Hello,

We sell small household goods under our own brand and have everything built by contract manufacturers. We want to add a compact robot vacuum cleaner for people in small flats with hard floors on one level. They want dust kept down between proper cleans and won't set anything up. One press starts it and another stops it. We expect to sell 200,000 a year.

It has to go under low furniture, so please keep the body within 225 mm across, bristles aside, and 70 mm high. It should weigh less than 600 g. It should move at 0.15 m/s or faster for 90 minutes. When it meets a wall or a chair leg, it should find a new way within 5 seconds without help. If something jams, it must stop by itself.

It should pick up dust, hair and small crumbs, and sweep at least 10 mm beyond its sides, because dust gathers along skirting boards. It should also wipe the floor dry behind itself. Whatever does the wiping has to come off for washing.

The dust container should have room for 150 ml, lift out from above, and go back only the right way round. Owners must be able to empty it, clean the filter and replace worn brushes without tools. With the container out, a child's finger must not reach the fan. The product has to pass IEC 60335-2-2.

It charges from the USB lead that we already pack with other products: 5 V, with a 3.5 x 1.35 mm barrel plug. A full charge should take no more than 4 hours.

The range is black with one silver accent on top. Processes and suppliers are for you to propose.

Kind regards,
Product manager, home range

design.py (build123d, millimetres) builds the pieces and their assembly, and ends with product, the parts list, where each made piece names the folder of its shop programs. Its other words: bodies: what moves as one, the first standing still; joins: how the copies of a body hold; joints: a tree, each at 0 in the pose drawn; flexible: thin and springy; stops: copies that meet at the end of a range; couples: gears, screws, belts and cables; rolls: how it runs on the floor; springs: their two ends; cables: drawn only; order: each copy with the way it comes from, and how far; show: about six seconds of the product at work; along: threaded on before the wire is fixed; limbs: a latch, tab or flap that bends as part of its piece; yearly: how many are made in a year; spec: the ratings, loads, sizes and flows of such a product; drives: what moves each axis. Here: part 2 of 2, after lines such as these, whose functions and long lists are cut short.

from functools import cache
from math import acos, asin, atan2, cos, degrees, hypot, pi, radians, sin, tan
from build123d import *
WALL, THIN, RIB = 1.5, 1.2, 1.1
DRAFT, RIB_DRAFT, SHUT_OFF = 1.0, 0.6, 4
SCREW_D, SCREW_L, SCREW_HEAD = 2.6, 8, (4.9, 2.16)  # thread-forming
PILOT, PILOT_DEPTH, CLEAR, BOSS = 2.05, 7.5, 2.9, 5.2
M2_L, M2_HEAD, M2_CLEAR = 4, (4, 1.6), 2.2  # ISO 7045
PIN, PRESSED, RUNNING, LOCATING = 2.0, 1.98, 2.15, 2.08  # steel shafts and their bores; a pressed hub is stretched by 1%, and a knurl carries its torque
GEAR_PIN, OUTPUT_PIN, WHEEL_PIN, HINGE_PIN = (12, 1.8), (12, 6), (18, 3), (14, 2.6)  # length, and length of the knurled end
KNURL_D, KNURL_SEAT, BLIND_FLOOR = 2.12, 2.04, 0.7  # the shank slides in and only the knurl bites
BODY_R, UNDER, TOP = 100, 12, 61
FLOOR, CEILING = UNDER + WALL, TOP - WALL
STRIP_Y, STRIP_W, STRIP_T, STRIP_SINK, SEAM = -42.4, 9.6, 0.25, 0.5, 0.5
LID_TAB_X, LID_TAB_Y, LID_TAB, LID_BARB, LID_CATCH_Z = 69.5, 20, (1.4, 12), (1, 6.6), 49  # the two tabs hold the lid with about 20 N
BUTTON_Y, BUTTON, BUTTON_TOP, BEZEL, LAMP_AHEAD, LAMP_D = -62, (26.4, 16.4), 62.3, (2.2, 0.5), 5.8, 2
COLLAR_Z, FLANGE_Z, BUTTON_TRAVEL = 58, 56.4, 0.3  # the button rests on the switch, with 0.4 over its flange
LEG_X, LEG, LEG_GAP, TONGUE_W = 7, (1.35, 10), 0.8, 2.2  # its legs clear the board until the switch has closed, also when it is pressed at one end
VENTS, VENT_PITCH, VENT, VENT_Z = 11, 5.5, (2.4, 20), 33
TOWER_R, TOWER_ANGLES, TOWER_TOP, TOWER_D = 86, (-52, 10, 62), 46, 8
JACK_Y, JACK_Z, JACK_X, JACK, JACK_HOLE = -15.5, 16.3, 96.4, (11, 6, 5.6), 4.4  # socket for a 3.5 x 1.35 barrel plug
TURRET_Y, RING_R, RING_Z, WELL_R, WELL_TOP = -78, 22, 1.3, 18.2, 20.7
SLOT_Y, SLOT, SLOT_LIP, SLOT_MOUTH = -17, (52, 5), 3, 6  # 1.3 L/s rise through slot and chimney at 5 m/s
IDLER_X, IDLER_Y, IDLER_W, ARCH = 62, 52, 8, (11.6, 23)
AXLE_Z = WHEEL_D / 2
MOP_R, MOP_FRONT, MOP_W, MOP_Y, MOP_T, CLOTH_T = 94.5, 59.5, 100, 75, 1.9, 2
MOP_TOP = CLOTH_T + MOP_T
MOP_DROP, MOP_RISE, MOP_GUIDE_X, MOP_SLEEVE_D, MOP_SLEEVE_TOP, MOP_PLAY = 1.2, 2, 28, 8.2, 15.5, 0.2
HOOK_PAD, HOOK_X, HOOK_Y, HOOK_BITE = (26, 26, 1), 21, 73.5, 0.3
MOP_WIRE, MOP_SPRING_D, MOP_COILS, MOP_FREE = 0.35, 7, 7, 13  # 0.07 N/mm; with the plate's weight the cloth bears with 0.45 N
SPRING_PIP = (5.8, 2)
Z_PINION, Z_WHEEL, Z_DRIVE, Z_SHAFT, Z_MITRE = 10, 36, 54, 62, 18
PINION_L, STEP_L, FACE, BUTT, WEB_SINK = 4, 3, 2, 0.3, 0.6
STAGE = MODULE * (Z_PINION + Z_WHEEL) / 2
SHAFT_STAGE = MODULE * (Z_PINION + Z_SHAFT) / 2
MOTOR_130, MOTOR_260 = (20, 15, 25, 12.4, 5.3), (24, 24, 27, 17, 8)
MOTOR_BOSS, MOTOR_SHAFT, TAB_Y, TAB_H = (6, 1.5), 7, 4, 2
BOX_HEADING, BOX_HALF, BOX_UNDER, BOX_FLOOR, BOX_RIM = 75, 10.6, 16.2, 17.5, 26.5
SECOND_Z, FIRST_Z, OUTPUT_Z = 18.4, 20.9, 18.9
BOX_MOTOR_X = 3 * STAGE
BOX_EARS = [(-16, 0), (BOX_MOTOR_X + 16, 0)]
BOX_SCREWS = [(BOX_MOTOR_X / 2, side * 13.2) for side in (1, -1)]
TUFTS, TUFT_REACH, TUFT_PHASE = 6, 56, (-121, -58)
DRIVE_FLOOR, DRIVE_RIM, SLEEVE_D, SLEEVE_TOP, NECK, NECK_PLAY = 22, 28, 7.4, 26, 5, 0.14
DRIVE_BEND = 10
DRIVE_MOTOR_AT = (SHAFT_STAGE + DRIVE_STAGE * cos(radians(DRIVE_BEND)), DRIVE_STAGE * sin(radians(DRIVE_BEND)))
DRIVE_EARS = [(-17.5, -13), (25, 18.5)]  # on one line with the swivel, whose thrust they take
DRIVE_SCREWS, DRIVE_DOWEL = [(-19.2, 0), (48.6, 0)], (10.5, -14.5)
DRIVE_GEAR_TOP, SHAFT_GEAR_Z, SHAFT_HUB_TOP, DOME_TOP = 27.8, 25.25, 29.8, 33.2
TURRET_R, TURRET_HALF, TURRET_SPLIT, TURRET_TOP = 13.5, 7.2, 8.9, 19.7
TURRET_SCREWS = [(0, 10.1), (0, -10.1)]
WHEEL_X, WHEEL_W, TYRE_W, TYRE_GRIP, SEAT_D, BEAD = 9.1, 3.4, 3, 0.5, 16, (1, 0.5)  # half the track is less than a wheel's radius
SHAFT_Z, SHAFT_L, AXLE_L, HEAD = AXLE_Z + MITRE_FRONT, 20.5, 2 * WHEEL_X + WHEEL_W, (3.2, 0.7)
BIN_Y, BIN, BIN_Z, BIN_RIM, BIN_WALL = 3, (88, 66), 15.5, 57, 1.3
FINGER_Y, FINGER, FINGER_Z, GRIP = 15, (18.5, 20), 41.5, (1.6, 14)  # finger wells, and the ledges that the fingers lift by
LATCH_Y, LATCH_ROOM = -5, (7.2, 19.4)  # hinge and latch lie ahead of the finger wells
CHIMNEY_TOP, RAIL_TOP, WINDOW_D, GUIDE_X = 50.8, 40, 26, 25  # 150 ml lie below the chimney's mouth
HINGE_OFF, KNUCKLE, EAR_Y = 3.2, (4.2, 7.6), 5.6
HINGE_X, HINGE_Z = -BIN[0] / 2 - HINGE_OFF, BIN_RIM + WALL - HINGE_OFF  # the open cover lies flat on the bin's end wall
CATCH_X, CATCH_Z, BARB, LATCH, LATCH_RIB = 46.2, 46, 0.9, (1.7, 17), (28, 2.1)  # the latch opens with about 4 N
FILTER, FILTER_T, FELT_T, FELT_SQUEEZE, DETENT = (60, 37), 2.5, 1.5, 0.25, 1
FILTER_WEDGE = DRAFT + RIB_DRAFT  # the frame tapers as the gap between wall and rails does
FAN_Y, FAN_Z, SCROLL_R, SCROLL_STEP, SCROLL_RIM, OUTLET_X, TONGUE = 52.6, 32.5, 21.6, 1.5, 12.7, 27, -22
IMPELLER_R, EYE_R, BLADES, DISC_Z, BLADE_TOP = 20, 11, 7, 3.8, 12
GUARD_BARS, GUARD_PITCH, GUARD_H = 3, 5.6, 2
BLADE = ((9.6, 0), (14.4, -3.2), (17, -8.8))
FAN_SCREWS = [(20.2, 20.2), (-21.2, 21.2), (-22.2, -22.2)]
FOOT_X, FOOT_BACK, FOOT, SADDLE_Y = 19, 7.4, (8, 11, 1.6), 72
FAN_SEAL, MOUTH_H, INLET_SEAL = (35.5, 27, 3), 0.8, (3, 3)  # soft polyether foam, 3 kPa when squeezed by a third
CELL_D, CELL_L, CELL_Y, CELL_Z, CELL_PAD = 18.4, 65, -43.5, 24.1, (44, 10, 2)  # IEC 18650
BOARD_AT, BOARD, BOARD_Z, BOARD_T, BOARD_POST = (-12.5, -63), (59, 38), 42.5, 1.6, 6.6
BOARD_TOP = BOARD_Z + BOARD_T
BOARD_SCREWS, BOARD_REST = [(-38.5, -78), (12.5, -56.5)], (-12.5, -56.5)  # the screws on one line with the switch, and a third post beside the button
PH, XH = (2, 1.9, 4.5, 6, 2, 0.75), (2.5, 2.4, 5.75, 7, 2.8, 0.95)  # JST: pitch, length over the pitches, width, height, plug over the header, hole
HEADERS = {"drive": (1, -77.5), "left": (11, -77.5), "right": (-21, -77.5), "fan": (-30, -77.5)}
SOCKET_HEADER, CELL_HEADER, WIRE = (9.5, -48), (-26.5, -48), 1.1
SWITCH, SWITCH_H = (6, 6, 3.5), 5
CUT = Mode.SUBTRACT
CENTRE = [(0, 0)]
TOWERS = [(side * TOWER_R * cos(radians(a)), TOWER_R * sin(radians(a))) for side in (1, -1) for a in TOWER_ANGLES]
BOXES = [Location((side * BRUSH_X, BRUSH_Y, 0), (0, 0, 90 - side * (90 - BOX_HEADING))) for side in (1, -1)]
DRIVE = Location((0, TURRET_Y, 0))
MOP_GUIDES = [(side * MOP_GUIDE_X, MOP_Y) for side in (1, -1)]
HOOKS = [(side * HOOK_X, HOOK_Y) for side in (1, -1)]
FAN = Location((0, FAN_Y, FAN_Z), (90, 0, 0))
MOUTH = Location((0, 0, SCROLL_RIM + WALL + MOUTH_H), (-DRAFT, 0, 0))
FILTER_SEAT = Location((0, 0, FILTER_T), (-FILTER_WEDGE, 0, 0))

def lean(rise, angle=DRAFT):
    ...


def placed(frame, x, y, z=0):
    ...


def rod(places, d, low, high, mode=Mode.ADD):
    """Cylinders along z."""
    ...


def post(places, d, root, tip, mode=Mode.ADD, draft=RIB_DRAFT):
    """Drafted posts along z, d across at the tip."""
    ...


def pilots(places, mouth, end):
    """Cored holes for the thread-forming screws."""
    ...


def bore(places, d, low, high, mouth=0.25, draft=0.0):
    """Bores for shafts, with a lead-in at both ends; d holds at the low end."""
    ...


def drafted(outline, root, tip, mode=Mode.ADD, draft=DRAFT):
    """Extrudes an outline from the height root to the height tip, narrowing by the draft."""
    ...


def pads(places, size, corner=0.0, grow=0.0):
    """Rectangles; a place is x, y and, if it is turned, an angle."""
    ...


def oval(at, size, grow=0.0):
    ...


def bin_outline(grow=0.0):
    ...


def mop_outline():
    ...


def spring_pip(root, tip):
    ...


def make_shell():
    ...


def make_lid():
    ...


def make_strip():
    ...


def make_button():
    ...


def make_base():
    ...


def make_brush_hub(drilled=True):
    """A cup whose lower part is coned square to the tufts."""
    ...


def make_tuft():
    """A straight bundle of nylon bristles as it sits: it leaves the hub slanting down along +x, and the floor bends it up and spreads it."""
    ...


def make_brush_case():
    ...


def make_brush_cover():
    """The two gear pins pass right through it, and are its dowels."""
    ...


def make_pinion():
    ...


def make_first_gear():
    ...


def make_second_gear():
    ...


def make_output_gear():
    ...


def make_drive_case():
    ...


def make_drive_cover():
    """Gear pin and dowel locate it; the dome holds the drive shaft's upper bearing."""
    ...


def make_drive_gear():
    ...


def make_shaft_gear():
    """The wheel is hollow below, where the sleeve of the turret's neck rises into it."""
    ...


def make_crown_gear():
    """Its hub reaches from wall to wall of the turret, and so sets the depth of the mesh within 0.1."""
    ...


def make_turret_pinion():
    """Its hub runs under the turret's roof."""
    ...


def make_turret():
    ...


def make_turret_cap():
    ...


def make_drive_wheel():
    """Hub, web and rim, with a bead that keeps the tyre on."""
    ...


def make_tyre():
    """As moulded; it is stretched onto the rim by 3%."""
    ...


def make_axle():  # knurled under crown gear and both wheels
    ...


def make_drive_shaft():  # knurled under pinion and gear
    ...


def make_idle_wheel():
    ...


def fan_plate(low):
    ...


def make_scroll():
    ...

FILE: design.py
def make_fan_cover():
    with BuildPart() as cover:
        fan_plate(SCROLL_RIM)
        post(FAN_SCREWS, BOSS, SCROLL_RIM, WALL)
        pilots(FAN_SCREWS, WALL, SCROLL_RIM)
        post(CENTRE, FAN_SEAL[0], SCROLL_RIM + WALL, SCROLL_RIM + WALL + MOUTH_H + 0.5, draft=10)
        split(bisect_by=Plane(MOUTH), keep=Keep.BOTTOM)  # the seal's seat leans as the bin's wall does
        post(CENTRE, 2 * EYE_R, SCROLL_RIM + WALL + MOUTH_H + 0.5, SCROLL_RIM, CUT, 35)
        # bars that keep fingers off the impeller while the bin is out
        drafted(pads([(GUARD_PITCH * (k - (GUARD_BARS - 1) / 2), 0) for k in range(GUARD_BARS)], (THIN, 2 * EYE_R + 4)), SCROLL_RIM, SCROLL_RIM + GUARD_H)
    return cover.part


def make_impeller():
    with BuildSketch() as blade:  # curved backward for a turn from +x to +y
        with BuildLine() as camber:
            ThreePointArc(*BLADE)
        SlotArc(camber.edge(), THIN)
    with BuildPart() as impeller:
        rod(CENTRE, 2 * IMPELLER_R, DISC_Z, DISC_Z + THIN)
        post(CENTRE, 5, DISC_Z, WALL + 0.5)
        post(CENTRE, 4.6, DISC_Z + THIN, MOTOR_SHAFT + 0.3, draft=8)
        for k in range(BLADES):
            drafted(blade.sketch.rotate(Axis.Z, 360 * k / BLADES), DISC_Z + THIN, BLADE_TOP, draft=RIB_DRAFT)
        bore(CENTRE, PRESSED, WALL + 0.5, MOTOR_SHAFT + 0.3)
    return impeller.part


def make_fan_seal():
    with BuildPart() as seal:
        rod(CENTRE, FAN_SEAL[0], 0, FAN_SEAL[2])
        rod(CENTRE, FAN_SEAL[1], 0, FAN_SEAL[2], CUT)
    return seal.part


def make_inlet_seal():
    with BuildPart() as seal:
        extrude(oval((0, 0), SLOT, 0.5 + INLET_SEAL[0]), INLET_SEAL[1])
        extrude(oval((0, 0), SLOT, 0.5), INLET_SEAL[1], mode=CUT)
    return seal.part


# Dust bin

BIN_BACK = BIN_Y + BIN[1] / 2 - BIN_WALL - lean(BIN_RIM - BIN_Z - BIN_WALL)  # inside of the rear wall, at the floor


def make_bin():
    rail_y = BIN_BACK - (FILTER_T - lean(FILTER[1] / 2, FILTER_WEDGE) + FELT_T - FELT_SQUEEZE) - 0.7
    with BuildPart() as dust_bin:
        drafted(bin_outline(), BIN_RIM, BIN_Z)
        fillet(dust_bin.edges().group_by(Axis.Z)[0], 1.5)
        drafted(pads([(HINGE_X + 0.7, LATCH_Y + side * EAR_Y) for side in (1, -1)], (6.2, 2.8)), BIN_RIM, HINGE_Z - 2.4)
        drafted(pads([(CATCH_X - 1.3, LATCH_Y + side * 2) for side in (1, -1)], (3, 1.4)), BIN_RIM, CATCH_Z, draft=RIB_DRAFT)
        drafted(pads([(side * BIN[0] / 2, FINGER_Y) for side in (1, -1)], (2 * GRIP[0], GRIP[1]), 1), BIN_RIM, BIN_RIM - WALL)
        drafted(bin_outline(-BIN_WALL), BIN_RIM, BIN_Z + BIN_WALL, CUT)
        # chimney, so that dust can't fall back, and the rails that press the filter on the rear wall
        drafted(oval((0, SLOT_Y), SLOT, BIN_WALL), BIN_Z + BIN_WALL, CHIMNEY_TOP, draft=RIB_DRAFT)
        drafted(oval((0, SLOT_Y), SLOT), BIN_Z, CHIMNEY_TOP, CUT, RIB_DRAFT)
        for side in (1, -1):
            drafted(pads([(side * (FILTER[0] / 2 + 0.9), rail_y + 2.1)], (1.4, 5.6)), BIN_Z + BIN_WALL, RAIL_TOP, draft=RIB_DRAFT)
            drafted(pads([(side * (FILTER[0] / 2 - 0.6), rail_y)], (4.4, 1.4)), BIN_Z + BIN_WALL, RAIL_TOP, draft=RIB_DRAFT)
        with Locations((0, BIN_BACK, FAN_Z)):
            Cylinder(WINDOW_D / 2, 8, rotation=(90, 0, 0), mode=CUT)
        with Locations((HINGE_X, LATCH_Y, HINGE_Z)):
            Cylinder(KNURL_SEAT / 2, 20, rotation=(90, 0, 0), mode=CUT)
    return dust_bin.part


def latch_window():
    """The way of the blade that moulds the barb's face."""
    top = BIN_RIM + WALL
    with BuildPart() as way:
        drafted(pads([(BIN[0] / 2 + 2.2, LATCH_Y)], (4, 8.6)), top, CATCH_Z - 0.1, draft=SHUT_OFF)
        drafted(pads([(CATCH_X + 0.5 - 5, LATCH_Y)], (10, LATCH[1])), top, CATCH_Z - 0.1, Mode.INTERSECT, RIB_DRAFT)
    return way.part


def make_bin_cover():
    latch_x = CATCH_X + 0.2
    with BuildPart() as cover:
        with BuildSketch(Plane.XY.offset(BIN_RIM)):
            add(bin_outline())
            add(pads([(HINGE_X - KNUCKLE[0] / 2 + 4, LATCH_Y)], (8, KNUCKLE[1])))
            add(pads([(latch_x + LATCH[0] - 3, LATCH_Y)], (6, LATCH[1])))
        extrude(amount=WALL)
        chamfer(cover.edges().group_by(Axis.Z)[-1].sort_by(Axis.X)[0], WALL - 0.1, KNUCKLE[0] / 2, reference=cover.faces().sort_by(Axis.X)[0])
        lip = [bin_outline(-BIN_WALL - inset) & bin_outline(-BIN_WALL - inset).moved(Pos(0.9, 0)) for inset in (0.25, 1.25)]  # it stands back on the hinge's side
        drafted(lip[0], BIN_RIM, BIN_RIM - 2.5)
        drafted(lip[1], BIN_RIM - 2.5, BIN_RIM, CUT)
        drafted(pads([(HINGE_X, LATCH_Y)], KNUCKLE), BIN_RIM, HINGE_Z - KNUCKLE[0] / 2)
        with Locations((HINGE_X, LATCH_Y, HINGE_Z)):
            Cylinder(RUNNING / 2, 20, rotation=(90, 0, 0), mode=CUT)
        # latch: a leaf with a ramped barb, the window that moulds the barb's face, and ribs that stiffen the root beside it
        drafted(pads([(latch_x + LATCH[0] / 2, LATCH_Y)], LATCH), BIN_RIM, CATCH_Z - 2.2, draft=RIB_DRAFT)
        with BuildSketch(Plane.XZ.offset(-LATCH_Y)):
            Polygon((CATCH_X - BARB, CATCH_Z - 0.1), (CATCH_X - BARB, CATCH_Z - 0.4), (latch_x + 0.3, CATCH_Z - 2.2), (latch_x + 0.3, CATCH_Z - 0.1), align=None)
        extrude(amount=3.2, both=True)
        add(latch_window(), mode=CUT)
        ribs = [(latch_x + LATCH[0] - LATCH_RIB[0] / 2, LATCH_Y + side * dy) for side in (1, -1) for dy in (5, LATCH[1] / 2 - 0.7)]
        drafted(pads(ribs, (LATCH_RIB[0], THIN)), BIN_RIM + WALL, BIN_RIM + WALL + LATCH_RIB[1])
    return cover.part


def make_filter_frame():
    """The rim seals on the bin's rear wall; the bars stand back from it and carry the felt. +y is down.
    A nose on the middle bar clicks under the top of the bin's window, and holds the filter in with about 4 N."""
    edge = BIN_Z + BIN_WALL + FILTER[1] / 2 - FAN_Z - WINDOW_D / 2
    wall = FILTER_T + lean(edge, FILTER_WEDGE)
    with BuildPart() as frame:
        drafted(pads(CENTRE, FILTER, 2), 0, FILTER_T + 1)
        drafted(pads(CENTRE, (FILTER[0] - 5, FILTER[1] - 4.4), 1), FILTER_T + 1, 0, CUT)
        split(bisect_by=Plane(FILTER_SEAT), keep=Keep.BOTTOM)
        with BuildSketch():
            with GridLocations(FILTER[0] / 4.2, 1, 3, 1):
                Rectangle(WALL, FILTER[1] - 3)
            Rectangle(FILTER[0] - 3, WALL)
        extrude(amount=THIN)
        with BuildSketch(Plane.YZ):
            Polygon((edge - wall + THIN, THIN), (edge + 5, THIN), (edge + DETENT + 0.4, wall + DETENT), (edge + DETENT, wall + DETENT), align=None)
        extrude(amount=WALL / 2, both=True)
    return frame.part


def sheet(size, corner):
    extrude(pads(CENTRE, size, corner), size[2])


def make_filter_felt():
    with BuildPart() as felt:
        sheet((*FILTER, FELT_T), 2)
    return felt.part


def make_mop_plate():
    """The hook pads lie in its underside, so that the cloth is backed all over; the rear shell screws are reached through it."""
    with BuildPart() as plate:
        drafted(mop_outline(), CLOTH_T, MOP_TOP)
        drafted(pads(HOOKS, HOOK_PAD[:2], 2, 0.2), CLOTH_T, CLOTH_T + HOOK_PAD[2] - HOOK_BITE, CUT)
        post(MOP_GUIDES, BOSS, MOP_TOP, MOP_SLEEVE_TOP + MOP_DROP)
        pilots(MOP_GUIDES, MOP_SLEEVE_TOP + MOP_DROP, MOP_TOP)
        spring_pip(MOP_TOP, MOP_TOP + SPRING_PIP[1])
        post([(x, y) for x, y in TOWERS if y > MOP_FRONT], TOWER_D - 1, MOP_TOP, CLOTH_T, CUT, DRAFT)
    return plate.part


def make_mop_spring():
    with BuildPart() as spring:
        rod(CENTRE, MOP_SPRING_D, 0, UNDER - MOP_TOP)
        rod(CENTRE, MOP_SPRING_D - 2 * MOP_WIRE, 0, UNDER - MOP_TOP, CUT)
    return spring.part


def make_mop_cloth():
    with BuildPart() as cloth:
        extrude(mop_outline().moved(Pos(0, -MOP_Y)), CLOTH_T)
    return cloth.part


def make_hook_pad():
    with BuildPart() as pad:
        sheet(HOOK_PAD, 2)
    return pad.part


def make_cell_pad():
    with BuildPart() as pad:
        sheet(CELL_PAD, 1)
    return pad.part


# Electrics

def on_board(x, y):
    return x - BOARD_AT[0], y - BOARD_AT[1]


def poles(series, ways):
    return [series[0] * (k - (ways - 1) / 2) for k in range(ways)]


def board_outline():
    return pads(CENTRE, BOARD, 2)


CONNECTORS = [*[(at, PH, 2) for at in HEADERS.values()], (SOCKET_HEADER, PH, 3), (CELL_HEADER, XH, 3)]
BUTTON_HOLES = [(side * LEG_X, BUTTON_Y) for side in (1, -1)]


def make_board():
    with BuildPart() as board:
        extrude(board_outline(), BOARD_T)
        rod([on_board(*at) for at in BOARD_SCREWS + BUTTON_HOLES], CLEAR, 0, BOARD_T, CUT)
        for (x, y), series, ways in CONNECTORS:
            rod([on_board(x + dx, y) for dx in poles(series, ways)], series[5], 0, BOARD_T, CUT)
    return board.part


def make_header(series, ways):
    """JST header, standing on z = 0, with its keyway."""
    pitch, ends, width, height = series[:4]
    with BuildPart() as header:
        drafted(pads(CENTRE, (pitch * ways + ends, width)), 0, height, draft=0)
        drafted(pads(CENTRE, (pitch * ways + ends - 1.2, width - 1.2)) + pads([(0, width / 2 - 0.35)], (1.2, 1)), WALL, height, CUT, 0)
        rod([(x, 0) for x in poles(series, ways)], 0.6, -BOARD_T - 1.2, 0)
    return header.part


def make_plug(series, ways):
    pitch, ends, width, height, out = series[:5]
    with BuildPart() as plug:
        drafted(pads(CENTRE, (pitch * ways + ends - 1.16, width - 1.16)) + pads([(0, width / 2 - 0.35)], (1, 0.7)), WALL, height, draft=0)
        drafted(pads(CENTRE, (pitch * ways + ends - 0.1, width - 0.1)), height, height + out, draft=0)
    return plug.part


def make_switch():
    with BuildPart() as switch:
        sheet(SWITCH, 0.3)
        drafted(pads([(0, side * 2.25) for side in (1, -1)], (9, 0.7)), 0, 0.3, draft=0)
        rod(CENTRE, 4.6, 1.5 - BUTTON_TRAVEL, 2.5, CUT)
        rod(CENTRE, 3.6, 2.5, SWITCH[2], CUT)
    return switch.part


def make_switch_plunger():
    with BuildPart() as plunger:
        rod(CENTRE, 4.5, 1.5, 2.5)
        rod(CENTRE, 3.5, 2.5, SWITCH_H)
    return plunger.part


def make_socket():
    """The mouth is at x = 0 and faces +x."""
    with BuildPart() as socket:
        Box(*JACK, align=(Align.MAX, Align.CENTER, Align.CENTER))
        Cylinder(1.9, 2 * (JACK[0] - 2), rotation=(0, 90, 0), mode=CUT)
        with Locations((-JACK[0] / 2, 0, 0)):
            Cylinder(0.65, JACK[0] - 2, rotation=(0, 90, 0))
        with Locations(*[(-JACK[0] - 1.5, side * 1.8, 1.5) for side in (1, -1)]):
            Box(3, 0.4, 2)
    return socket.part


def make_cell():
    with BuildPart() as cell:
        Cylinder(CELL_D / 2, CELL_L)
        chamfer(cell.edges().filter_by(GeomType.CIRCLE), 0.5)
    return cell.part


def make_motor(motor):
    """Can, end cap and solder tabs; the shaft leaves the face z = 0 toward +z."""
    d, flats, length, pitch, tab_x = motor
    with BuildPart() as can:
        with BuildSketch():
            Circle(d / 2)
            if flats < d:
                Rectangle(flats, 2 * d, mode=Mode.INTERSECT)
        extrude(amount=-length)
        chamfer(can.edges().group_by(Axis.Z)[-1], 0.5)
        rod(CENTRE, MOTOR_BOSS[0], 0, MOTOR_BOSS[1])
        rod(CENTRE, MOTOR_BOSS[0], -length - 1.8, -length)
        drafted(pads([(tab_x, side * TAB_Y) for side in (1, -1)], (2, 0.4)), -length, -length - TAB_H, draft=0)
        rod([(0, side * pitch / 2) for side in (1, -1)], 2, -3.5, 0, CUT)
        rod(CENTRE, PIN + 0.1, -length - 0.6, MOTOR_BOSS[1], CUT)
        rod(CENTRE, 9.4, -length + 2.9, -3.9, CUT)
    return can.part


def make_rotor(motor):
    with BuildPart() as rotor:
        rod(CENTRE, PIN, -motor[2] - 0.5, MOTOR_SHAFT)
        chamfer(rotor.edges().group_by(Axis.Z)[-1], 0.2)
        rod(CENTRE, 9, -motor[2] + 3, -4)
    return rotor.part


def make_capacitor():
    with BuildPart() as capacitor:
        Box(2, 3.4, 1.6)
        chamfer(capacitor.edges(), 0.4)
        Cylinder(0.25, 2 * TAB_Y - 0.4, rotation=(90, 0, 0))
    return capacitor.part


# Standard parts

def make_screw(d, length, head, point):
    with BuildPart() as screw:
        with BuildSketch(Plane.XZ):
            Polygon((0, -length), (point[0] / 2, -length), (d / 2, point[1] - length), (d / 2, 0), (head[0] / 2, 0), (head[0] / 2, head[1] / 2),
                    (head[0] / 3, head[1]), (0, head[1]), align=None)
        revolve(axis=Axis.Z)
        for size in ((d, 0.5), (0.5, d)):
            drafted(pads(CENTRE, size), head[1], head[1] / 2, CUT, 0)
    return screw.part


def make_pin(length, knurl=0):
    with BuildPart() as pin:
        rod(CENTRE, PIN, 0, length)
        chamfer(pin.edges().filter_by(GeomType.CIRCLE), 0.2)
        if knurl:
            rod(CENTRE, KNURL_D, 0.2, knurl)
    return pin.part


def make_washer(bore_d, d, thickness):
    with BuildPart() as washer:
        rod(CENTRE, d, 0, thickness)
        rod(CENTRE, bore_d, 0, thickness, CUT)
    return washer.part


def meshed(angle, teeth, mate_teeth, bearing=0):
    """The turn of a gear that meshes with a gear turned by angle, and stands at that bearing from it."""
    return bearing + 180 + (180 - (angle - bearing) * teeth) / mate_teeth


SIDES = ("left", "right")
FLIP, TURN_OVER = Rot(180, 0, 0), Rot(0, 180, 0)
OUTPUT_TURNS = [phase - box.orientation.Z for phase, box in zip(TUFT_PHASE, BOXES)]
SECOND_TURNS = [meshed(a, Z_WHEEL, Z_PINION) for a in OUTPUT_TURNS]
FIRST_TURNS = [meshed(a, Z_WHEEL, Z_PINION) for a in SECOND_TURNS]
SHAFT_TURN = 180 / Z_MITRE
DRIVE_GEAR_TURN = meshed(SHAFT_TURN, Z_SHAFT, Z_PINION)
BRUSHES = [box * Rot(0, 0, a) for box, a in zip(BOXES, OUTPUT_TURNS)]
BRUSH_MOTORS = [box * Pos(BOX_MOTOR_X, 0, BOX_RIM + WALL) * TURN_OVER for box in BOXES]
DRIVE_MOTOR = DRIVE * Pos(*DRIVE_MOTOR_AT, DRIVE_RIM + WALL) * TURN_OVER
FAN_MOTOR = FAN * Rot(0, 0, 180)
MOTORS = [(BRUSH_MOTORS[0], MOTOR_130), (BRUSH_MOTORS[1], MOTOR_130), (DRIVE_MOTOR, MOTOR_260), (FAN_MOTOR, MOTOR_260)]
AXLE = DRIVE * Pos(0, 0, AXLE_Z) * Rot(0, -90, 0)
FILTER_AT = Pos(0, BIN_BACK, BIN_Z + BIN_WALL) * Rot(-90 - DRAFT, 0, 0) * Pos(0, -FILTER[1] / 2, 0) * FILTER_SEAT.inverse()
MOP_POST_TOP = MOP_SLEEVE_TOP + MOP_DROP

if __name__ == "__main__":
    screw = make_screw(SCREW_D, SCREW_L, SCREW_HEAD, (0.5, 2.08))
    motor_screw = make_screw(2, M2_L, M2_HEAD, (1.5, 0.24))
    case, cover, output_gear, second_gear, first_gear = make_brush_case(), make_brush_cover(), make_output_gear(), make_second_gear(), make_first_gear()
    pinion, hub, tuft, tyre, idle_wheel, hook_pad = make_pinion(), make_brush_hub(), make_tuft(), make_tyre(), make_idle_wheel(), make_hook_pad()
    brush_motor, brush_rotor, capacitor, header, plug = make_motor(MOTOR_130), make_rotor(MOTOR_130), make_capacitor(), make_header(PH, 2), make_plug(PH, 2)
    gear_pin, output_pin, wheel_pin, drive_wheel = make_pin(*GEAR_PIN), make_pin(*OUTPUT_PIN), make_pin(*WHEEL_PIN), make_drive_wheel()
    mop_washer = make_washer(3.2, 7, 0.5)
    assembly = Compound(children=[
        Location() * make_base(),  # Base-1
        Location() * make_shell(),  # Shell-1
        Location() * make_lid(),  # Lid-1
        Pos(0, 0, TOP - STRIP_SINK) * make_strip(),  # Strip-1
        Pos(0, BUTTON_Y, 0) * make_button(),  # Button-1
        *[Pos(x, y, TOWER_TOP - WALL) * FLIP * screw for x, y in TOWERS],  # Shell screw

        *[box * case for box in BOXES],  # Brush gear case
        *[box * cover for box in BOXES],  # Brush gear cover
        *[brush * output_gear for brush in BRUSHES],  # Output gear
        *[brush * Pos(0, 0, BOX_RIM + WALL + 1 - OUTPUT_PIN[0]) * output_pin for brush in BRUSHES],  # Output shaft
        *[box * Pos(STAGE, 0, SECOND_Z) * Rot(0, 0, a) * second_gear for box, a in zip(BOXES, SECOND_TURNS)],  # Second gear
        *[box * Pos(2 * STAGE, 0, FIRST_Z) * Rot(0, 0, a) * first_gear for box, a in zip(BOXES, FIRST_TURNS)],  # First gear
        *[box * Pos(BOX_MOTOR_X, 0, BOX_RIM - 0.6 - PINION_L) * Rot(0, 0, meshed(a, Z_WHEEL, Z_PINION)) * pinion for box, a in zip(BOXES, FIRST_TURNS)],  # Pinion
        *[box * Pos(k * STAGE, 0, BOX_UNDER) * gear_pin for box in BOXES for k in (1, 2)],  # Gear pin
        *[at * brush_motor for at in BRUSH_MOTORS],  # Brush motor
        *[at * brush_rotor for at in BRUSH_MOTORS],  # Brush rotor
        *[box * Pos(x, y, BOX_RIM + WALL) * screw for box in BOXES for x, y in BOX_SCREWS],  # Cover screw
        *[box * Pos(x, y, BOX_RIM) * screw for box in BOXES for x, y in BOX_EARS],  # Case screw
        *[brush * hub for brush in BRUSHES],  # Brush hub
        *[brush * Rot(0, 0, 360 * k / TUFTS) * tuft for brush in BRUSHES for k in range(TUFTS)],  # Bristle tuft

        DRIVE * make_drive_case(),  # Drive gear case-1
        DRIVE * make_drive_cover(),  # Drive gear cover-1
        DRIVE_MOTOR * make_motor(MOTOR_260),  # Drive motor-1
        DRIVE_MOTOR * make_rotor(MOTOR_260),  # Drive rotor-1
        DRIVE * Pos(*DRIVE_MOTOR_AT, DRIVE_FLOOR + 0.5) * Rot(0, 0, meshed(DRIVE_GEAR_TURN, Z_DRIVE, Z_PINION, DRIVE_BEND)) * pinion,  # Pinion-3
        DRIVE * Pos(SHAFT_STAGE, 0, DRIVE_GEAR_TOP) * Rot(0, 0, DRIVE_GEAR_TURN) * FLIP * make_drive_gear(),  # Drive gear-1
        DRIVE * Pos(SHAFT_STAGE, 0, WELL_TOP + BLIND_FLOOR) * gear_pin,  # Gear pin-5
        DRIVE * Rot(0, 0, SHAFT_TURN) * make_shaft_gear(),  # Shaft gear-1
        DRIVE * Pos(0, 0, SHAFT_Z) * make_drive_shaft(),  # Drive shaft-1
        DRIVE * Pos(0, 0, AXLE_Z) * Rot(0, 0, SHAFT_TURN) * make_turret_pinion(),  # Turret pinion-1
        DRIVE * Pos(0, 0, TURRET_TOP) * make_washer(5.3, 10, 1),  # Thrust washer-1
        DRIVE * make_turret(),  # Turret-1
        DRIVE * make_turret_cap(),  # Turret cap-1
        *[DRIVE * Pos(x, y, TURRET_SPLIT - WALL) * FLIP * screw for x, y in TURRET_SCREWS],  # Turret screw
        AXLE * Pos(0, 0, -AXLE_L / 2) * make_axle(),  # Axle-1
        AXLE * make_crown_gear(),  # Crown gear-1
        *[AXLE * Pos(0, 0, side * WHEEL_X) * drive_wheel for side in (1, -1)],  # Drive wheel
        *[AXLE * Pos(0, 0, side * WHEEL_X) * tyre for side in (1, -1)],  # Tyre
        *[DRIVE * Pos(x, y, DRIVE_RIM + WALL) * screw for x, y in DRIVE_SCREWS],  # Cover screw
        *[DRIVE * Pos(x, y, DRIVE_FLOOR) * screw for x, y in DRIVE_EARS],  # Case screw
        *[Pos(side * IDLER_X, IDLER_Y, AXLE_Z) * Rot(0, 90, 0) * idle_wheel for side in (1, -1)],  # Idle wheel
        *[Pos(side * (IDLER_X + WHEEL_PIN[0] / 2), IDLER_Y, AXLE_Z) * Rot(0, -90 * side, 0) * wheel_pin for side in (1, -1)],  # Wheel pin

        FAN * make_scroll(),  # Fan scroll-1
        FAN * make_fan_cover(),  # Fan cover-1
        FAN * make_impeller(),  # Impeller-1
        FAN_MOTOR * make_motor(MOTOR_260),  # Fan motor-1
        FAN_MOTOR * make_rotor(MOTOR_260),  # Fan rotor-1
        FAN * MOUTH * make_fan_seal(),  # Fan seal-1
        *[FAN * Pos(x, y, 0) * FLIP * screw for x, y in FAN_SCREWS],  # Fan screw
        *[Pos(side * FOOT_X, FAN_Y + FOOT_BACK, WELL_TOP + FOOT[2] - 0.16) * screw for side in (1, -1)],  # Case screw
        *[at * Pos(0, side * motor[3] / 2, WALL) * motor_screw for at, motor in MOTORS for side in (1, -1)],  # Motor screw
        *[at * Pos(motor[4], 0, -motor[2] - 0.9) * capacitor for at, motor in MOTORS],  # Capacitor

        Location() * make_bin(),  # Dust bin-1
        Location() * make_bin_cover(),  # Bin cover-1
        Pos(HINGE_X, LATCH_Y + HINGE_PIN[0] / 2, HINGE_Z) * Rot(90, 0, 0) * make_pin(*HINGE_PIN),  # Hinge pin-1
        FILTER_AT * make_filter_frame(),  # Filter frame-1
        FILTER_AT * Pos(0, 0, -FELT_T) * make_filter_felt(),  # Filter felt-1
        Pos(0, SLOT_Y, FLOOR) * make_inlet_seal(),  # Inlet seal-1

        Location() * make_mop_plate(),  # Mop plate-1
        Pos(0, MOP_Y, MOP_TOP) * make_mop_spring(),  # Mop spring-1
        *[Pos(x, y, MOP_POST_TOP) * mop_washer for x, y in MOP_GUIDES],  # Mop washer
        *[Pos(x, y, MOP_POST_TOP + 0.5) * screw for x, y in MOP_GUIDES],  # Mop screw
        *[Pos(x, y, CLOTH_T - HOOK_BITE) * hook_pad for x, y in HOOKS],  # Hook pad
        Pos(0, MOP_Y, 0) * make_mop_cloth(),  # Mop cloth-1

        Pos(0, CELL_Y, CELL_Z) * Rot(0, -90, 0) * make_cell(),  # Battery cell-1
        Pos(0, CELL_Y, FLOOR) * make_cell_pad(),  # Cell pad-1
        Pos(JACK_X, JACK_Y, JACK_Z) * make_socket(),  # Charging socket-1
        Pos(*BOARD_AT, BOARD_Z) * make_board(),  # Control board-1
        *[Pos(x, y, BOARD_TOP) * screw for x, y in BOARD_SCREWS],  # Board screw
        Pos(0, BUTTON_Y, BOARD_TOP) * make_switch(),  # Switch-1
        Pos(0, BUTTON_Y, BOARD_TOP) * make_switch_plunger(),  # Switch plunger-1
        *[Pos(x, y, BOARD_TOP) * header for x, y in HEADERS.values()],  # Header
        *[Pos(x, y, BOARD_TOP) * plug for x, y in HEADERS.values()],  # Plug
        Pos(*SOCKET_HEADER, BOARD_TOP) * make_header(PH, 3),  # Socket header-1
        Pos(*SOCKET_HEADER, BOARD_TOP) * make_plug(PH, 3),  # Socket plug-1
        Pos(*CELL_HEADER, BOARD_TOP) * make_header(XH, 3),  # Cell header-1
        Pos(*CELL_HEADER, BOARD_TOP) * make_plug(XH, 3),  # Cell plug-1
    ])


# Supply rails
#   5 V, 0.5 A: USB lead, Charging socket, socket lead, J2 (three ways, so that its plug fits no motor's header: 1 plus, 2 empty, 3 minus), diode, TP4056 charger (4.2 V; thermistor in the cell's wrap)
#   3.7 V, 0.75 A mean, 3 A with all motors stalled: Battery cell, cell lead, BT1 (3 A), DW01A protection (trips at about 3.5 A, on a short),
#   resettable fuse (holds 1.1 A, opens at 2.2 A), controller and motors
#   Drive motor 0.22 A (J3), left and right Brush motor 0.11 A each (J4, J5), Fan motor 0.3 A (J6): all on the MOSFET Q1, which the controller switches
#   The controller reads their current at the shunt R12. One jammed brush takes it to 0.9 A or more, the drive to 1.3 A, the fan to 1.6 A;
#   over 0.82 A for 3 s (at 3.7 V, and in step with the cell's volts) it stops all four
#   The two brush motors are wired opposite ways round, so that both brushes sweep inward
#   Switch: a controller input; a press starts or stops all four motors. The controller ramps them up over 0.3 s, which keeps the start
#   under 2 A, and stops them at 3.0 V and while charging
RED, BLACK, WHITE = "red PVC", "black PVC", "white PVC"


def wire(finish, points, start, end):
    """One 24 AWG wire through points of the frame; start and end are its directions there."""
    p = [Vector(v) for v in points]
    ways = [Vector(start), *((b - a).normalized() + (c - b).normalized() for a, b, c in zip(p, p[1:], p[2:])), Vector(end)]
    return {"d": WIRE, "finish": finish, "through": [["frame", list(v), list(w.normalized())] for v, w in zip(p, ways)]}


def lead(header, route, ends, end_way, series=PH, ways=2, empty=None):
    """Wires side by side, up from a plug and along a route to their terminals; the way numbered empty has none."""
    x, y = header
    wired = [dx for pin, dx in enumerate(poles(series, ways), 1) if pin != empty]
    top = BOARD_TOP + series[3] + series[4]
    path = [Vector(p) for p in ((x, y, top), *route, ends[0])]
    beside, spread = Vector(1, 0, 0), []
    for a, b, c in zip(path, path[1:], path[2:]):
        way = ((b - a).normalized() + (c - b).normalized()).normalized()
        beside = (beside - way * beside.dot(way)).normalized()
        spread.append((b, beside * (1.2 * WIRE / series[0])))
    return [wire(finish, [(x + dx, y, top), *(p + step * dx for p, step in spread), end], (0, 0, 1), end_way)
            for finish, dx, end in zip((RED, BLACK, WHITE), wired, ends)]


def motor_lead(header, route, at, motor, sides=(1, -1)):
    """With the red wire on the tab at +y, the shaft turns right-handed about its own +z."""
    tabs = [placed(at, motor[4] + 1, side * TAB_Y, -motor[2] - 1.1) for side in sides]
    return lead(HEADERS[header], route, tabs, Vector(placed(at, -1, 0)) - at.position)


def brush_route(k):
    side = 1 - 2 * k
    return [(side * 48, -53, 44), placed(BOXES[k], 6, 0, 45), placed(BOXES[k], 17, 0, 51)]


CELL_ROUTE = [(-27.5, -44, 57.4), (-30, -39.8, 52)]

CABLES = [
    *motor_lead("drive", [(1.5, -81.5, 56), (5, -87, 52), (12, -87, 50.5), (15.5, -81, 55)], DRIVE_MOTOR, MOTOR_260, (-1, 1)),
    *motor_lead("left", [(13, -73.5, 55.5), (19, -66, 52), (31, -57, 46), *brush_route(0)], BRUSH_MOTORS[0], MOTOR_130, (-1, 1)),
    *motor_lead("right", [(-22, -73.5, 56), (-28, -65, 55), (-39, -58, 52), *brush_route(1)], BRUSH_MOTORS[1], MOTOR_130),
    *motor_lead("fan", [(-31.5, -73.5, 56), (-38, -67, 51.5), (-45, -61, 43), (-47, -52, 35), (-50.5, -36, 33.5), (-51, 4, 32), (-51.3, 18, 19), (-51.3, 30, 15.4),
                        (-51.3, 54, 15.4), (-47.5, 63.5, 15.4), (-39, 67, 15.4), (-32, 67, 15.4), (-26.5, 67, 15.6), (-19.5, 71, 21), (-17, 80, 30)], FAN_MOTOR, MOTOR_260),
    *lead(SOCKET_HEADER, [(14, -51, 56), (20, -52, 52), (32, -49, 42), (45, -45, 36), (66, -36, 34), (79, -24, 34), (83, -17, 28)],
          [(JACK_X - JACK[0] - 1.5, JACK_Y + side * 1.8, JACK_Z + 2.5) for side in (-1, 1)], (0, 0, -1), ways=3, empty=2),
    *lead(CELL_HEADER, [*CELL_ROUTE, (-36, -39.5, 41), (-40.5, -42, 32)], [(-CELL_L / 2, CELL_Y, CELL_Z + 2)], (1, 0, 0), XH, 3),
    *lead(CELL_HEADER, [*CELL_ROUTE, (-31, -40.5, 42.5), (-28.5, -45.5, 37.6), (-20, -48, 37), (24, -48, 37), (35, -46, 35), (39.5, -44, 30)],
          [(CELL_L / 2, CELL_Y + dy, CELL_Z + 2) for dy in poles(XH, 3)], (-1, 0, 0), XH, 3)[1:],  # to the minus pole and the thermistor
]

BRUSH_RATIO, DRIVE_RATIO = (Z_WHEEL / Z_PINION) ** 3, Z_DRIVE * Z_SHAFT / Z_PINION ** 2
COVER_OPEN, LID_LIFT, BIN_LIFT, BENT, LATCH_BENT = 270 + DRAFT, 120, 100, 5, 6
TABS_BENT = {f"{s} tab": BENT for s in SIDES}
ABS_BLACK, POM_BLACK, Z_UP, Z_DOWN = ("ABS", "#17171a plastic"), ("acetal (POM)", "black plastic"), [0, 0, 1], [0, 0, -1]
MADE = {
    "Base": ABS_BLACK, "Shell": ABS_BLACK, "Lid": ABS_BLACK, "Button": ABS_BLACK, "Strip": ("PET", "#b9bbbd plastic"),
    "Brush gear case": POM_BLACK, "Brush gear cover": POM_BLACK, "Brush hub": ("PP", "black plastic"),
    "Output gear": ("PA6", "white plastic"), "Second gear": ("acetal (POM)", "white plastic"), "First gear": ("PA6", "white plastic"),
    "Pinion": ("acetal (POM)", "white plastic"), "Shaft gear": ("acetal (POM)", "white plastic"), "Crown gear": ("PA6", "white plastic"),
    "Drive gear": ("PA6", "white plastic"), "Turret pinion": ("acetal (POM)", "white plastic"), "Mop plate": ABS_BLACK, "Mop spring": ("stainless steel 304", "steel"),
    "Drive gear case": POM_BLACK, "Drive gear cover": POM_BLACK, "Turret": ("PA6", "black plastic"), "Turret cap": ABS_BLACK,
    "Drive shaft": ("cold-heading steel C10C", "nickel"), "Axle": ("cold-heading steel C10C", "nickel"),
    "Drive wheel": ("acetal (POM)", "white plastic"), "Tyre": ("rubber NR", "light grey rubber"),
    "Idle wheel": ("PP", "black plastic"), "Fan scroll": ABS_BLACK, "Fan cover": ABS_BLACK, "Impeller": ("ABS", "white plastic"),
    "Fan seal": ("foam", "dark grey foam"), "Inlet seal": ("foam", "dark grey foam"), "Cell pad": ("foam", "dark grey foam"),
    "Dust bin": ("PP", "dark grey plastic"), "Bin cover": ("PP", "dark grey plastic"), "Filter frame": ABS_BLACK,
    "Filter felt": ("felt", "white felt"), "Mop cloth": ("felt", "white felt"), "Control board": ("FR4", "green"),
}


def motor_pieces(name, motor, sold_as, grams):
    threads = [{"male": False, "d": 2, "pitch": 0.4, "from": [0, side * motor[3] / 2, 0], "to": [0, side * motor[3] / 2, -3.5]} for side in (1, -1)]
    return {f"{name} motor": {"bought": sold_as, "finish": "zinc steel", "material": "steel", "grams": grams[0], "threads": threads},
            f"{name} rotor": {"bought": sold_as, "finish": "steel", "material": "steel", "grams": grams[1]}}


def copies(name, *numbers):
    return [f"{name}-{n}" for n in numbers]


def tufts(k):
    return copies("Bristle tuft", *range(k * TUFTS + 1, (k + 1) * TUFTS + 1))


def hinge(name, at, axis=Z_UP, on="frame", **more):
    return {"name": name, "type": "hinge", "on": on, "moves": name, "at": list(at), "axis": axis, **more}


def lift(name, travel, axis=Z_UP, **more):
    return {"name": name, "type": "slide", "on": "frame", "moves": name, "axis": axis, "range": [0, travel], **more}


def put(names, way=Z_UP, travel=30, **more):
    return {"put": [names] if isinstance(names, str) else names, "from": list(way), "travel": travel, **more}


def first(*names):
    return {"put": list(names)}


def motor_steps(n, name, copy, way):
    """Motor n onto its plate, which it meets from the side way."""
    back = [-v for v in way]
    return [put([f"{name} motor-{copy}", f"{name} rotor-{copy}"], way), put(copies("Motor screw", 2 * n - 1, 2 * n), back), put(f"Capacitor-{n}", way, 10)]


def brush_steps(k):
    n = k + 1
    out = [Vector(placed(BRUSHES[k] * Rot(0, 0, 360 * i / TUFTS), 1, 0)) - BRUSHES[k].position for i in range(TUFTS)]
    return [
        {"group": f"brush motor {n}", "steps": [first(f"Brush gear cover-{n}"), *motor_steps(n, "Brush", n, Z_UP), put(f"Pinion-{n}", Z_DOWN, 10)]},
        {"group": f"output {n}", "steps": [first(f"Output gear-{n}"), put(f"Output shaft-{n}")]},
        {"group": f"brush gearbox {n}", "steps": [first(f"Brush gear case-{n}"), put(copies("Gear pin", 2 * n - 1, 2 * n)), put(f"@output {n}"), put(f"Second gear-{n}"),
                                                  put(f"First gear-{n}"), put(f"@brush motor {n}"), put(copies("Cover screw", 2 * n - 1, 2 * n))]},
        {"group": f"brush {n}", "steps": [first(f"Brush hub-{n}"), *[put(name, way, 10) for name, way in zip(tufts(k), out)]]},
    ]


SWIVEL = (0, TURRET_Y, AXLE_Z)
FILTER_WAY, FILTER_FACE = [0, sin(radians(DRAFT)), cos(radians(DRAFT))], [0, -cos(radians(DRAFT)), sin(radians(DRAFT))]
SWITCH_NAME = "tactile switch 6 x 6 x 5, 1.6 N, with return dome"

product = {
    "name": "Compact robot vacuum cleaner",
    "yearly": 200000,
    "pieces": {
        **{name: {"folder": name.lower().replace(" ", "_"), "material": material, "finish": finish} for name, (material, finish) in MADE.items()},
        **motor_pieces("Brush", MOTOR_130, "130 brushed DC motor, 3.7 V 0.4 W, 8500 rpm, knurled shaft", (11, 5)),
        **motor_pieces("Drive", MOTOR_260, "260 brushed DC motor, 3.7 V 0.8 W, 7300 rpm, knurled shaft", (19, 9)),
        **motor_pieces("Fan", MOTOR_260, "260 brushed DC motor, 3.7 V 1.1 W, 10000 rpm, knurled shaft", (19, 9)),
        **{name: {"bought": f"TAPPING {SCREW_D}x{SCREW_L}"} for name in ("Shell screw", "Cover screw", "Case screw", "Turret screw", "Fan screw", "Board screw", "Mop screw")},
        "Motor screw": {"bought": f"ISO7045 M2x{M2_L}"},  # with a locking patch
        **{name: {"bought": f"steel pin 2 x {length}, one end straight knurled", "material": "steel", "finish": "nickel"}
           for name, (length, _) in [("Gear pin", GEAR_PIN), ("Output shaft", OUTPUT_PIN), ("Wheel pin", WHEEL_PIN), ("Hinge pin", HINGE_PIN)]},
        "Thrust washer": {"bought": "ISO7089 M5"}, "Mop washer": {"bought": "ISO7089 M3"},
        "Bristle tuft": {"bought": "nylon brush filament, cut bundle", "material": "PA6", "finish": "black plastic", "grams": 0.4, "flexible": True},
        "Hook pad": {"bought": "self-adhesive hook tape 26 x 26", "material": "PA6", "finish": "black fabric", "grams": 0.3},
        "Battery cell": {"bought": "lithium-ion battery 18650, 3.7 V 1.2 Ah, with tabs and thermistor", "finish": "blue plastic", "grams": 36},
        "Charging socket": {"bought": "DC socket 3.5 x 1.35, 5 V 1 A", "finish": "black plastic", "grams": 0.9},
        "Capacitor": {"bought": "ceramic capacitor 100 nF 50 V, motor suppression", "finish": "yellow plastic", "grams": 0.1},
        "Switch": {"bought": SWITCH_NAME, "finish": "steel", "grams": 0.2}, "Switch plunger": {"bought": SWITCH_NAME, "finish": "black plastic", "grams": 0.05},
        "Header": {"bought": "JST PH header B2B-PH-K, 2 A", "finish": "white plastic", "grams": 0.15},
        "Plug": {"bought": "JST PH plug PHR-2, 2 A", "finish": "white plastic", "grams": 0.1},
        "Socket header": {"bought": "JST PH header B3B-PH-K, 2 A", "finish": "white plastic", "grams": 0.2},
        "Socket plug": {"bought": "JST PH plug PHR-3, 2 A", "finish": "white plastic", "grams": 0.15},
        "Cell header": {"bought": "JST XH header B3B-XH-A, 3 A", "finish": "white plastic", "grams": 0.35},
        "Cell plug": {"bought": "JST XH plug XHP-3, 3 A", "finish": "white plastic", "grams": 0.3},
    },
    "bodies": {
        "frame": ["Base-1"],
        "swivel": ["Turret-1", "Turret cap-1", *copies("Turret screw", 1, 2)],
        "axle": ["Axle-1", "Crown gear-1", *copies("Drive wheel", 1, 2), *copies("Tyre", 1, 2)],
        "drive shaft": ["Drive shaft-1", "Turret pinion-1", "Shaft gear-1"],
        "drive gear": ["Drive gear-1"],
        "drive rotor": ["Drive rotor-1", "Pinion-3"],
        **{f"{s} brush": [f"Output gear-{k + 1}", f"Output shaft-{k + 1}", f"Brush hub-{k + 1}", *tufts(k)] for k, s in enumerate(SIDES)},
        **{f"{s} second gear": [f"Second gear-{k + 1}"] for k, s in enumerate(SIDES)},
        **{f"{s} first gear": [f"First gear-{k + 1}"] for k, s in enumerate(SIDES)},
        **{f"{s} rotor": [f"Brush rotor-{k + 1}", f"Pinion-{k + 1}"] for k, s in enumerate(SIDES)},
        **{f"{s} idle wheel": [f"Idle wheel-{k + 1}"] for k, s in enumerate(SIDES)},
        "fan": ["Fan rotor-1", "Impeller-1"],
        "button": ["Button-1", "Switch plunger-1"],  # the button only rests on the plunger
        "lid": ["Lid-1"],
        "bin": ["Dust bin-1", "Hinge pin-1", "Filter frame-1", "Filter felt-1"],
        "bin cover": ["Bin cover-1"],
        "mop": ["Mop plate-1", *copies("Mop washer", 1, 2), *copies("Mop screw", 1, 2), *copies("Hook pad", 1, 2)],
        "cloth": ["Mop cloth-1"],
    },
    "joins": [
        *[[a, b, "press"] for k in (0, 1) for a, b in [
            (f"Output shaft-{k + 1}", f"Output gear-{k + 1}"), (f"Pinion-{k + 1}", f"Brush rotor-{k + 1}"), (f"Wheel pin-{k + 1}", "Base-1"),
            (f"Gear pin-{2 * k + 1}", f"Brush gear case-{k + 1}"), (f"Gear pin-{2 * k + 2}", f"Brush gear case-{k + 1}")]],
        *[[name, f"Brush hub-{k + 1}", "press"] for k in (0, 1) for name in tufts(k)],  # each is folded round a wire staple that bites into its hole
        *[[f"Brush hub-{n}", f"Output gear-{n}", "snap"] for n in (1, 2)], ["Filter frame-1", "Dust bin-1", "snap"],
        *[[a, b, "press"] for a, b in [
            ("Pinion-3", "Drive rotor-1"), ("Turret pinion-1", "Drive shaft-1"), ("Shaft gear-1", "Drive shaft-1"), ("Gear pin-5", "Drive gear case-1"),
            ("Crown gear-1", "Axle-1"), ("Drive wheel-1", "Axle-1"), ("Drive wheel-2", "Axle-1"), ("Tyre-1", "Drive wheel-1"), ("Tyre-2", "Drive wheel-2"),
            ("Impeller-1", "Fan rotor-1"), ("Hinge pin-1", "Dust bin-1"), ("Cell plug-1", "Cell header-1"), ("Socket plug-1", "Socket header-1"),
            *[(f"Plug-{n}", f"Header-{n}") for n in range(1, len(HEADERS) + 1)]]],
        *[[a, b, "glue"] for a, b in [
            ("Strip-1", "Shell-1"), ("Fan seal-1", "Fan cover-1"), ("Inlet seal-1", "Base-1"), ("Cell pad-1", "Base-1"), ("Battery cell-1", "Cell pad-1"),
            ("Hook pad-1", "Mop plate-1"), ("Hook pad-2", "Mop plate-1"), ("Filter felt-1", "Filter frame-1")]],
        *[[name, "Control board-1", "solder"] for name in ("Switch-1", "Cell header-1", "Socket header-1", *copies("Header", *range(1, len(HEADERS) + 1)))],
        *[[f"Capacitor-{n + 1}", name, "solder"] for n, name in enumerate(("Brush motor-1", "Brush motor-2", "Drive motor-1", "Fan motor-1"))],
    ],
    "joints": [
        # A differential. Both wheels are fast on the axle: while they grip, they hold the turret's heading with 15 mN m against the shaft's 4.
        # At an obstacle the inner one slips, and the shaft takes the turret round at 115 rpm. Through the 1:1 mitre pair the pull turns the turret
        # on an arm of 10, the wheels' radius; a tyre can hold it back on 9.1 at most, so it turns on even when one tyre bears all the load.
        # The turret's neck runs in the gear case, round the shaft; its angle is counted from the shaft
        hinge("drive shaft", placed(DRIVE, 0, 0, SLEEVE_TOP)),
        hinge("swivel", SWIVEL, on="drive shaft"),
        hinge("axle", SWIVEL, [1, 0, 0], "swivel"),
        hinge("drive gear", placed(DRIVE, SHAFT_STAGE, 0, SLEEVE_TOP)),
        hinge("drive rotor", placed(DRIVE, *DRIVE_MOTOR_AT, DRIVE_RIM)),
        *[hinge(f"{s} {name}", placed(box, k * STAGE, 0, FIRST_Z)) for s, box in zip(SIDES, BOXES) for k, name in enumerate(("brush", "second gear", "first gear", "rotor"))],
        *[hinge(f"{s} idle wheel", (side * IDLER_X, IDLER_Y, AXLE_Z), [1, 0, 0]) for s, side in zip(SIDES, (1, -1))],
        hinge("fan", (0, FAN_Y, FAN_Z), [0, -1, 0]),
        lift("button", BUTTON_TRAVEL, Z_DOWN, at=[0, BUTTON_Y, TOP], holds_by=["Switch-1", "Switch plunger-1"]),
        lift("lid", LID_LIFT, at=[0, 0, TOP], comes_out=True, after=TABS_BENT, holds_by="hand"),  # shut, its tabs hold it; the pull at the dimple bends them by their ramps
        lift("bin", BIN_LIFT, at=[0, BIN_Y, BIN_RIM], comes_out=True, after={**TABS_BENT, "lid": LID_LIFT}, holds_by="hand"),
        hinge("bin cover", (HINGE_X, LATCH_Y, HINGE_Z), [0, -1, 0], "bin", range=[0, COVER_OPEN],
              after={**TABS_BENT, "lid": LID_LIFT, "bin": BIN_LIFT, "latch": LATCH_BENT}, holds_by=["Bin cover-1", "Dust bin-1"]),
        {**lift("mop", MOP_RISE, at=[0, MOP_Y, UNDER], holds_by="load"), "range": [-MOP_DROP, MOP_RISE]},  # the floor holds it up against its spring
        {**lift("cloth", 10, Z_DOWN, at=[0, MOP_Y, CLOTH_T], loose=True), "on": "mop"},  # it clings to the hook pads until it is peeled off
    ],
    "limbs": [
        {"name": "latch", "of": "Bin cover-1", "box": [[BIN[0] / 2 + 0.5, LATCH_Y - LATCH[1] / 2 - 1, CATCH_Z - 3], [CATCH_X + 3, LATCH_Y + LATCH[1] / 2 + 1, BIN_RIM - 0.2]],
         "at": [CATCH_X + 1, LATCH_Y, BIN_RIM], "axis": [0, -1, 0], "range": [0, LATCH_BENT]},
        *[{"name": f"{s} tab", "of": "Lid-1", "box": [[side * LID_TAB_X - 2, LID_TAB_Y - 7, LID_CATCH_Z - 4], [side * LID_TAB_X + 2, LID_TAB_Y + 7, TOP - 0.2]],
           "at": [side * (LID_TAB_X - LID_TAB[0] / 2), LID_TAB_Y, TOP], "axis": [0, side, 0], "range": [0, BENT]} for s, side in zip(SIDES, (1, -1))],
    ],
    "stops": [
        {"joint": "button", "at": 0, "between": ["Switch plunger-1", "Switch-1"]},
        {"joint": "button", "at": BUTTON_TRAVEL, "between": ["Switch plunger-1", "Switch-1"]},
        {"joint": "bin cover", "at": COVER_OPEN, "between": ["Bin cover-1", "Dust bin-1"]},
        {"joint": "mop", "at": -MOP_DROP, "between": ["Mop washer-1", "Base-1"]},
        {"joint": "mop", "at": MOP_RISE, "between": ["Mop plate-1", "Base-1"]},
    ],
    "springs": [{"copy": "Mop spring-1", "from": ["mop", [0, MOP_Y, MOP_TOP]], "to": ["frame", [0, MOP_Y, UNDER]]}],
    "couples": [
        {"follows": "axle", "drive": "swivel", "ratio": -1, "between": ["Crown gear-1", "Turret pinion-1"]},
        {"follows": "drive gear", "drive": "drive shaft", "ratio": -Z_SHAFT / Z_PINION, "between": ["Drive gear-1", "Shaft gear-1"]},
        {"follows": "drive rotor", "drive": "drive gear", "ratio": -Z_DRIVE / Z_PINION, "between": ["Pinion-3", "Drive gear-1"]},
        *[{"follows": f"{s} {follower}", "drive": f"{s} {driver}", "ratio": -Z_WHEEL / Z_PINION, "between": [f"{a}-{k + 1}", f"{b}-{k + 1}"]}
          for k, s in enumerate(SIDES) for follower, driver, a, b in [
              ("second gear", "brush", "Second gear", "Output gear"), ("first gear", "second gear", "First gear", "Second gear"), ("rotor", "first gear", "Pinion", "First gear")]],
    ],
    "drives": [
        # the drive motor gives 0.6 mN m, and 3 mN m stalled; its two stages pass on 80%
        {"joint": "drive shaft", "by": ["Drive motor-1", "Drive rotor-1"], "rated": 0.016, "peak": 0.08, "speed": round(7300 * 6 / DRIVE_RATIO)},
        *[{"joint": f"{s} brush", "by": [f"Brush motor-{k + 1}", f"Brush rotor-{k + 1}"], "rated": 0.009, "peak": 0.05, "speed": round(8500 * 6 / BRUSH_RATIO)} for k, s in enumerate(SIDES)],
        {"joint": "fan", "by": ["Fan motor-1", "Fan rotor-1"], "rated": 0.0006, "peak": 0.004, "speed": 60000},
    ],
    "rolls": {"along": [0, -1, 0], "wheels": [["axle", "Tyre-1"], ["axle", "Tyre-2"], ["left idle wheel", "Idle wheel-1"], ["right idle wheel", "Idle wheel-2"]], "driven_by": "axle"},
    "cables": CABLES,
    "order": [  # gears, pins and the thrust washer are greased as they go in, and each lead is soldered on before its part is fitted
        *brush_steps(0), *brush_steps(1),
        {"group": "right wheel", "steps": [first("Drive wheel-1"), put("Tyre-1", [-1, 0, 0], 10)]},
        {"group": "left wheel", "steps": [first("Drive wheel-2"), put("Tyre-2", [1, 0, 0], 10)]},
        {"group": "wheel set", "steps": [first("Axle-1"), put("Crown gear-1", [-1, 0, 0]), put("@right wheel", [-1, 0, 0]), put("@left wheel", [1, 0, 0])]},
        {"group": "shaft", "steps": [first("Drive shaft-1"), put("Turret pinion-1")]},
        {"group": "turret", "steps": [first("Turret-1"), put("@shaft", Z_DOWN), put("Thrust washer-1")]},
        {"group": "drive motor", "steps": [first("Drive gear cover-1"), *motor_steps(3, "Drive", 1, Z_UP), put("Pinion-3", Z_DOWN, 10)]},
        # the shaft gear is pressed on while the turret is still open, with an anvil under the shaft's head
        {"group": "drive unit", "steps": [first("Drive gear case-1"), put("Gear pin-5"), put("Drive gear-1"), put("@turret", Z_DOWN), put("Shaft gear-1"),
                                          put("@wheel set", Z_DOWN), put("Turret cap-1", Z_DOWN), put(copies("Turret screw", 1, 2), Z_DOWN),
                                          put("@drive motor"), put(copies("Cover screw", 5, 6))]},
        {"group": "fan unit", "steps": [first("Fan scroll-1"), *motor_steps(4, "Fan", 1, [0, 1, 0]), put("Impeller-1", [0, -1, 0]), put("Fan cover-1", [0, -1, 0]),
                                        put(copies("Fan screw", 1, 2, 3), [0, 1, 0]), put("Fan seal-1", [0, -1, 0])]},
        {"group": "board", "steps": [first("Control board-1"), put(["Switch-1", "Switch plunger-1"]), put([*copies("Header", *range(1, len(HEADERS) + 1)), "Socket header-1", "Cell header-1"])]},
        {"group": "top", "steps": [first("Shell-1"), put("Strip-1")]},
        {"group": "mop", "steps": [first("Mop plate-1"), put(copies("Hook pad", 1, 2), Z_DOWN, 10), put("Mop spring-1", travel=10)]},
        {"group": "filter", "steps": [first("Filter frame-1"), put("Filter felt-1", FILTER_FACE, 10)]},
        {"group": "bin", "steps": [first("Dust bin-1"), put("@filter", FILTER_WAY, 50), put("Bin cover-1"), put("Hinge pin-1", [0, 1, 0], 45)]},
        first("Base-1"),
        put(copies("Idle wheel", 1, 2), Z_DOWN), put("Wheel pin-1", [1, 0, 0], 50), put("Wheel pin-2", [-1, 0, 0], 50),
        put("@mop", Z_DOWN, 20), put(copies("Mop washer", 1, 2), travel=45), put(copies("Mop screw", 1, 2), travel=45),
        put("@drive unit", travel=50), put(copies("Case screw", 5, 6), travel=45),
        put("@brush gearbox 1", travel=45), put("@brush gearbox 2", travel=45), put(copies("Case screw", 1, 2, 3, 4), travel=45),
        put("@fan unit", travel=55), put(copies("Case screw", 7, 8), travel=45),
        put(["Inlet seal-1", "Cell pad-1", "Charging socket-1"], travel=50), put("Battery cell-1", travel=50),
        put("@board"), put(copies("Board screw", 1, 2)), put([*copies("Plug", *range(1, len(HEADERS) + 1)), "Socket plug-1"], travel=10), put("Cell plug-1", travel=10), put("Button-1"),
        put("@top", travel=55), put(copies("Shell screw", *range(1, len(TOWERS) + 1)), Z_DOWN, 55),
        put("@bin", travel=55), put("Lid-1"),
        put("Mop cloth-1", Z_DOWN, 10), put("@brush 1", Z_DOWN, 20), put("@brush 2", Z_DOWN, 20),
    ],
    "show": [
        {"move": {"button": BUTTON_TRAVEL}, "seconds": 0.3},
        {"move": {"button": 0}, "seconds": 0.2},
        {"move": {"drive shaft": 720, "swivel": -720, "left brush": -720, "right brush": 720, "fan": 3600}, "seconds": 1.6, "steady": True},
        {"move": {"drive shaft": 1080, "left brush": -1080, "right brush": 1080, "fan": 5400}, "seconds": 1, "steady": True},
        {"move": {"drive shaft": 1440, "swivel": -1080, "left brush": -1440, "right brush": 1440, "fan": 7200}, "seconds": 1, "steady": True},
        {"move": TABS_BENT, "seconds": 0.1},
        {"move": {"lid": LID_LIFT}, "seconds": 0.7},
        {"move": {"bin": 60}, "seconds": 0.7},
    ],
    "spec": {"size": [2 * BODY_R, None, 62], "grams": 500, "volts": 3.7, "watts": 2.8, "run_hours": 1.5,
             "flows": [{"of": "air", "bar": 0.003, "in": [0, SLOT_Y, SLOT_LIP + 2], "out": [0, BODY_R - 1, VENT_Z], "bore": 2}]},
}
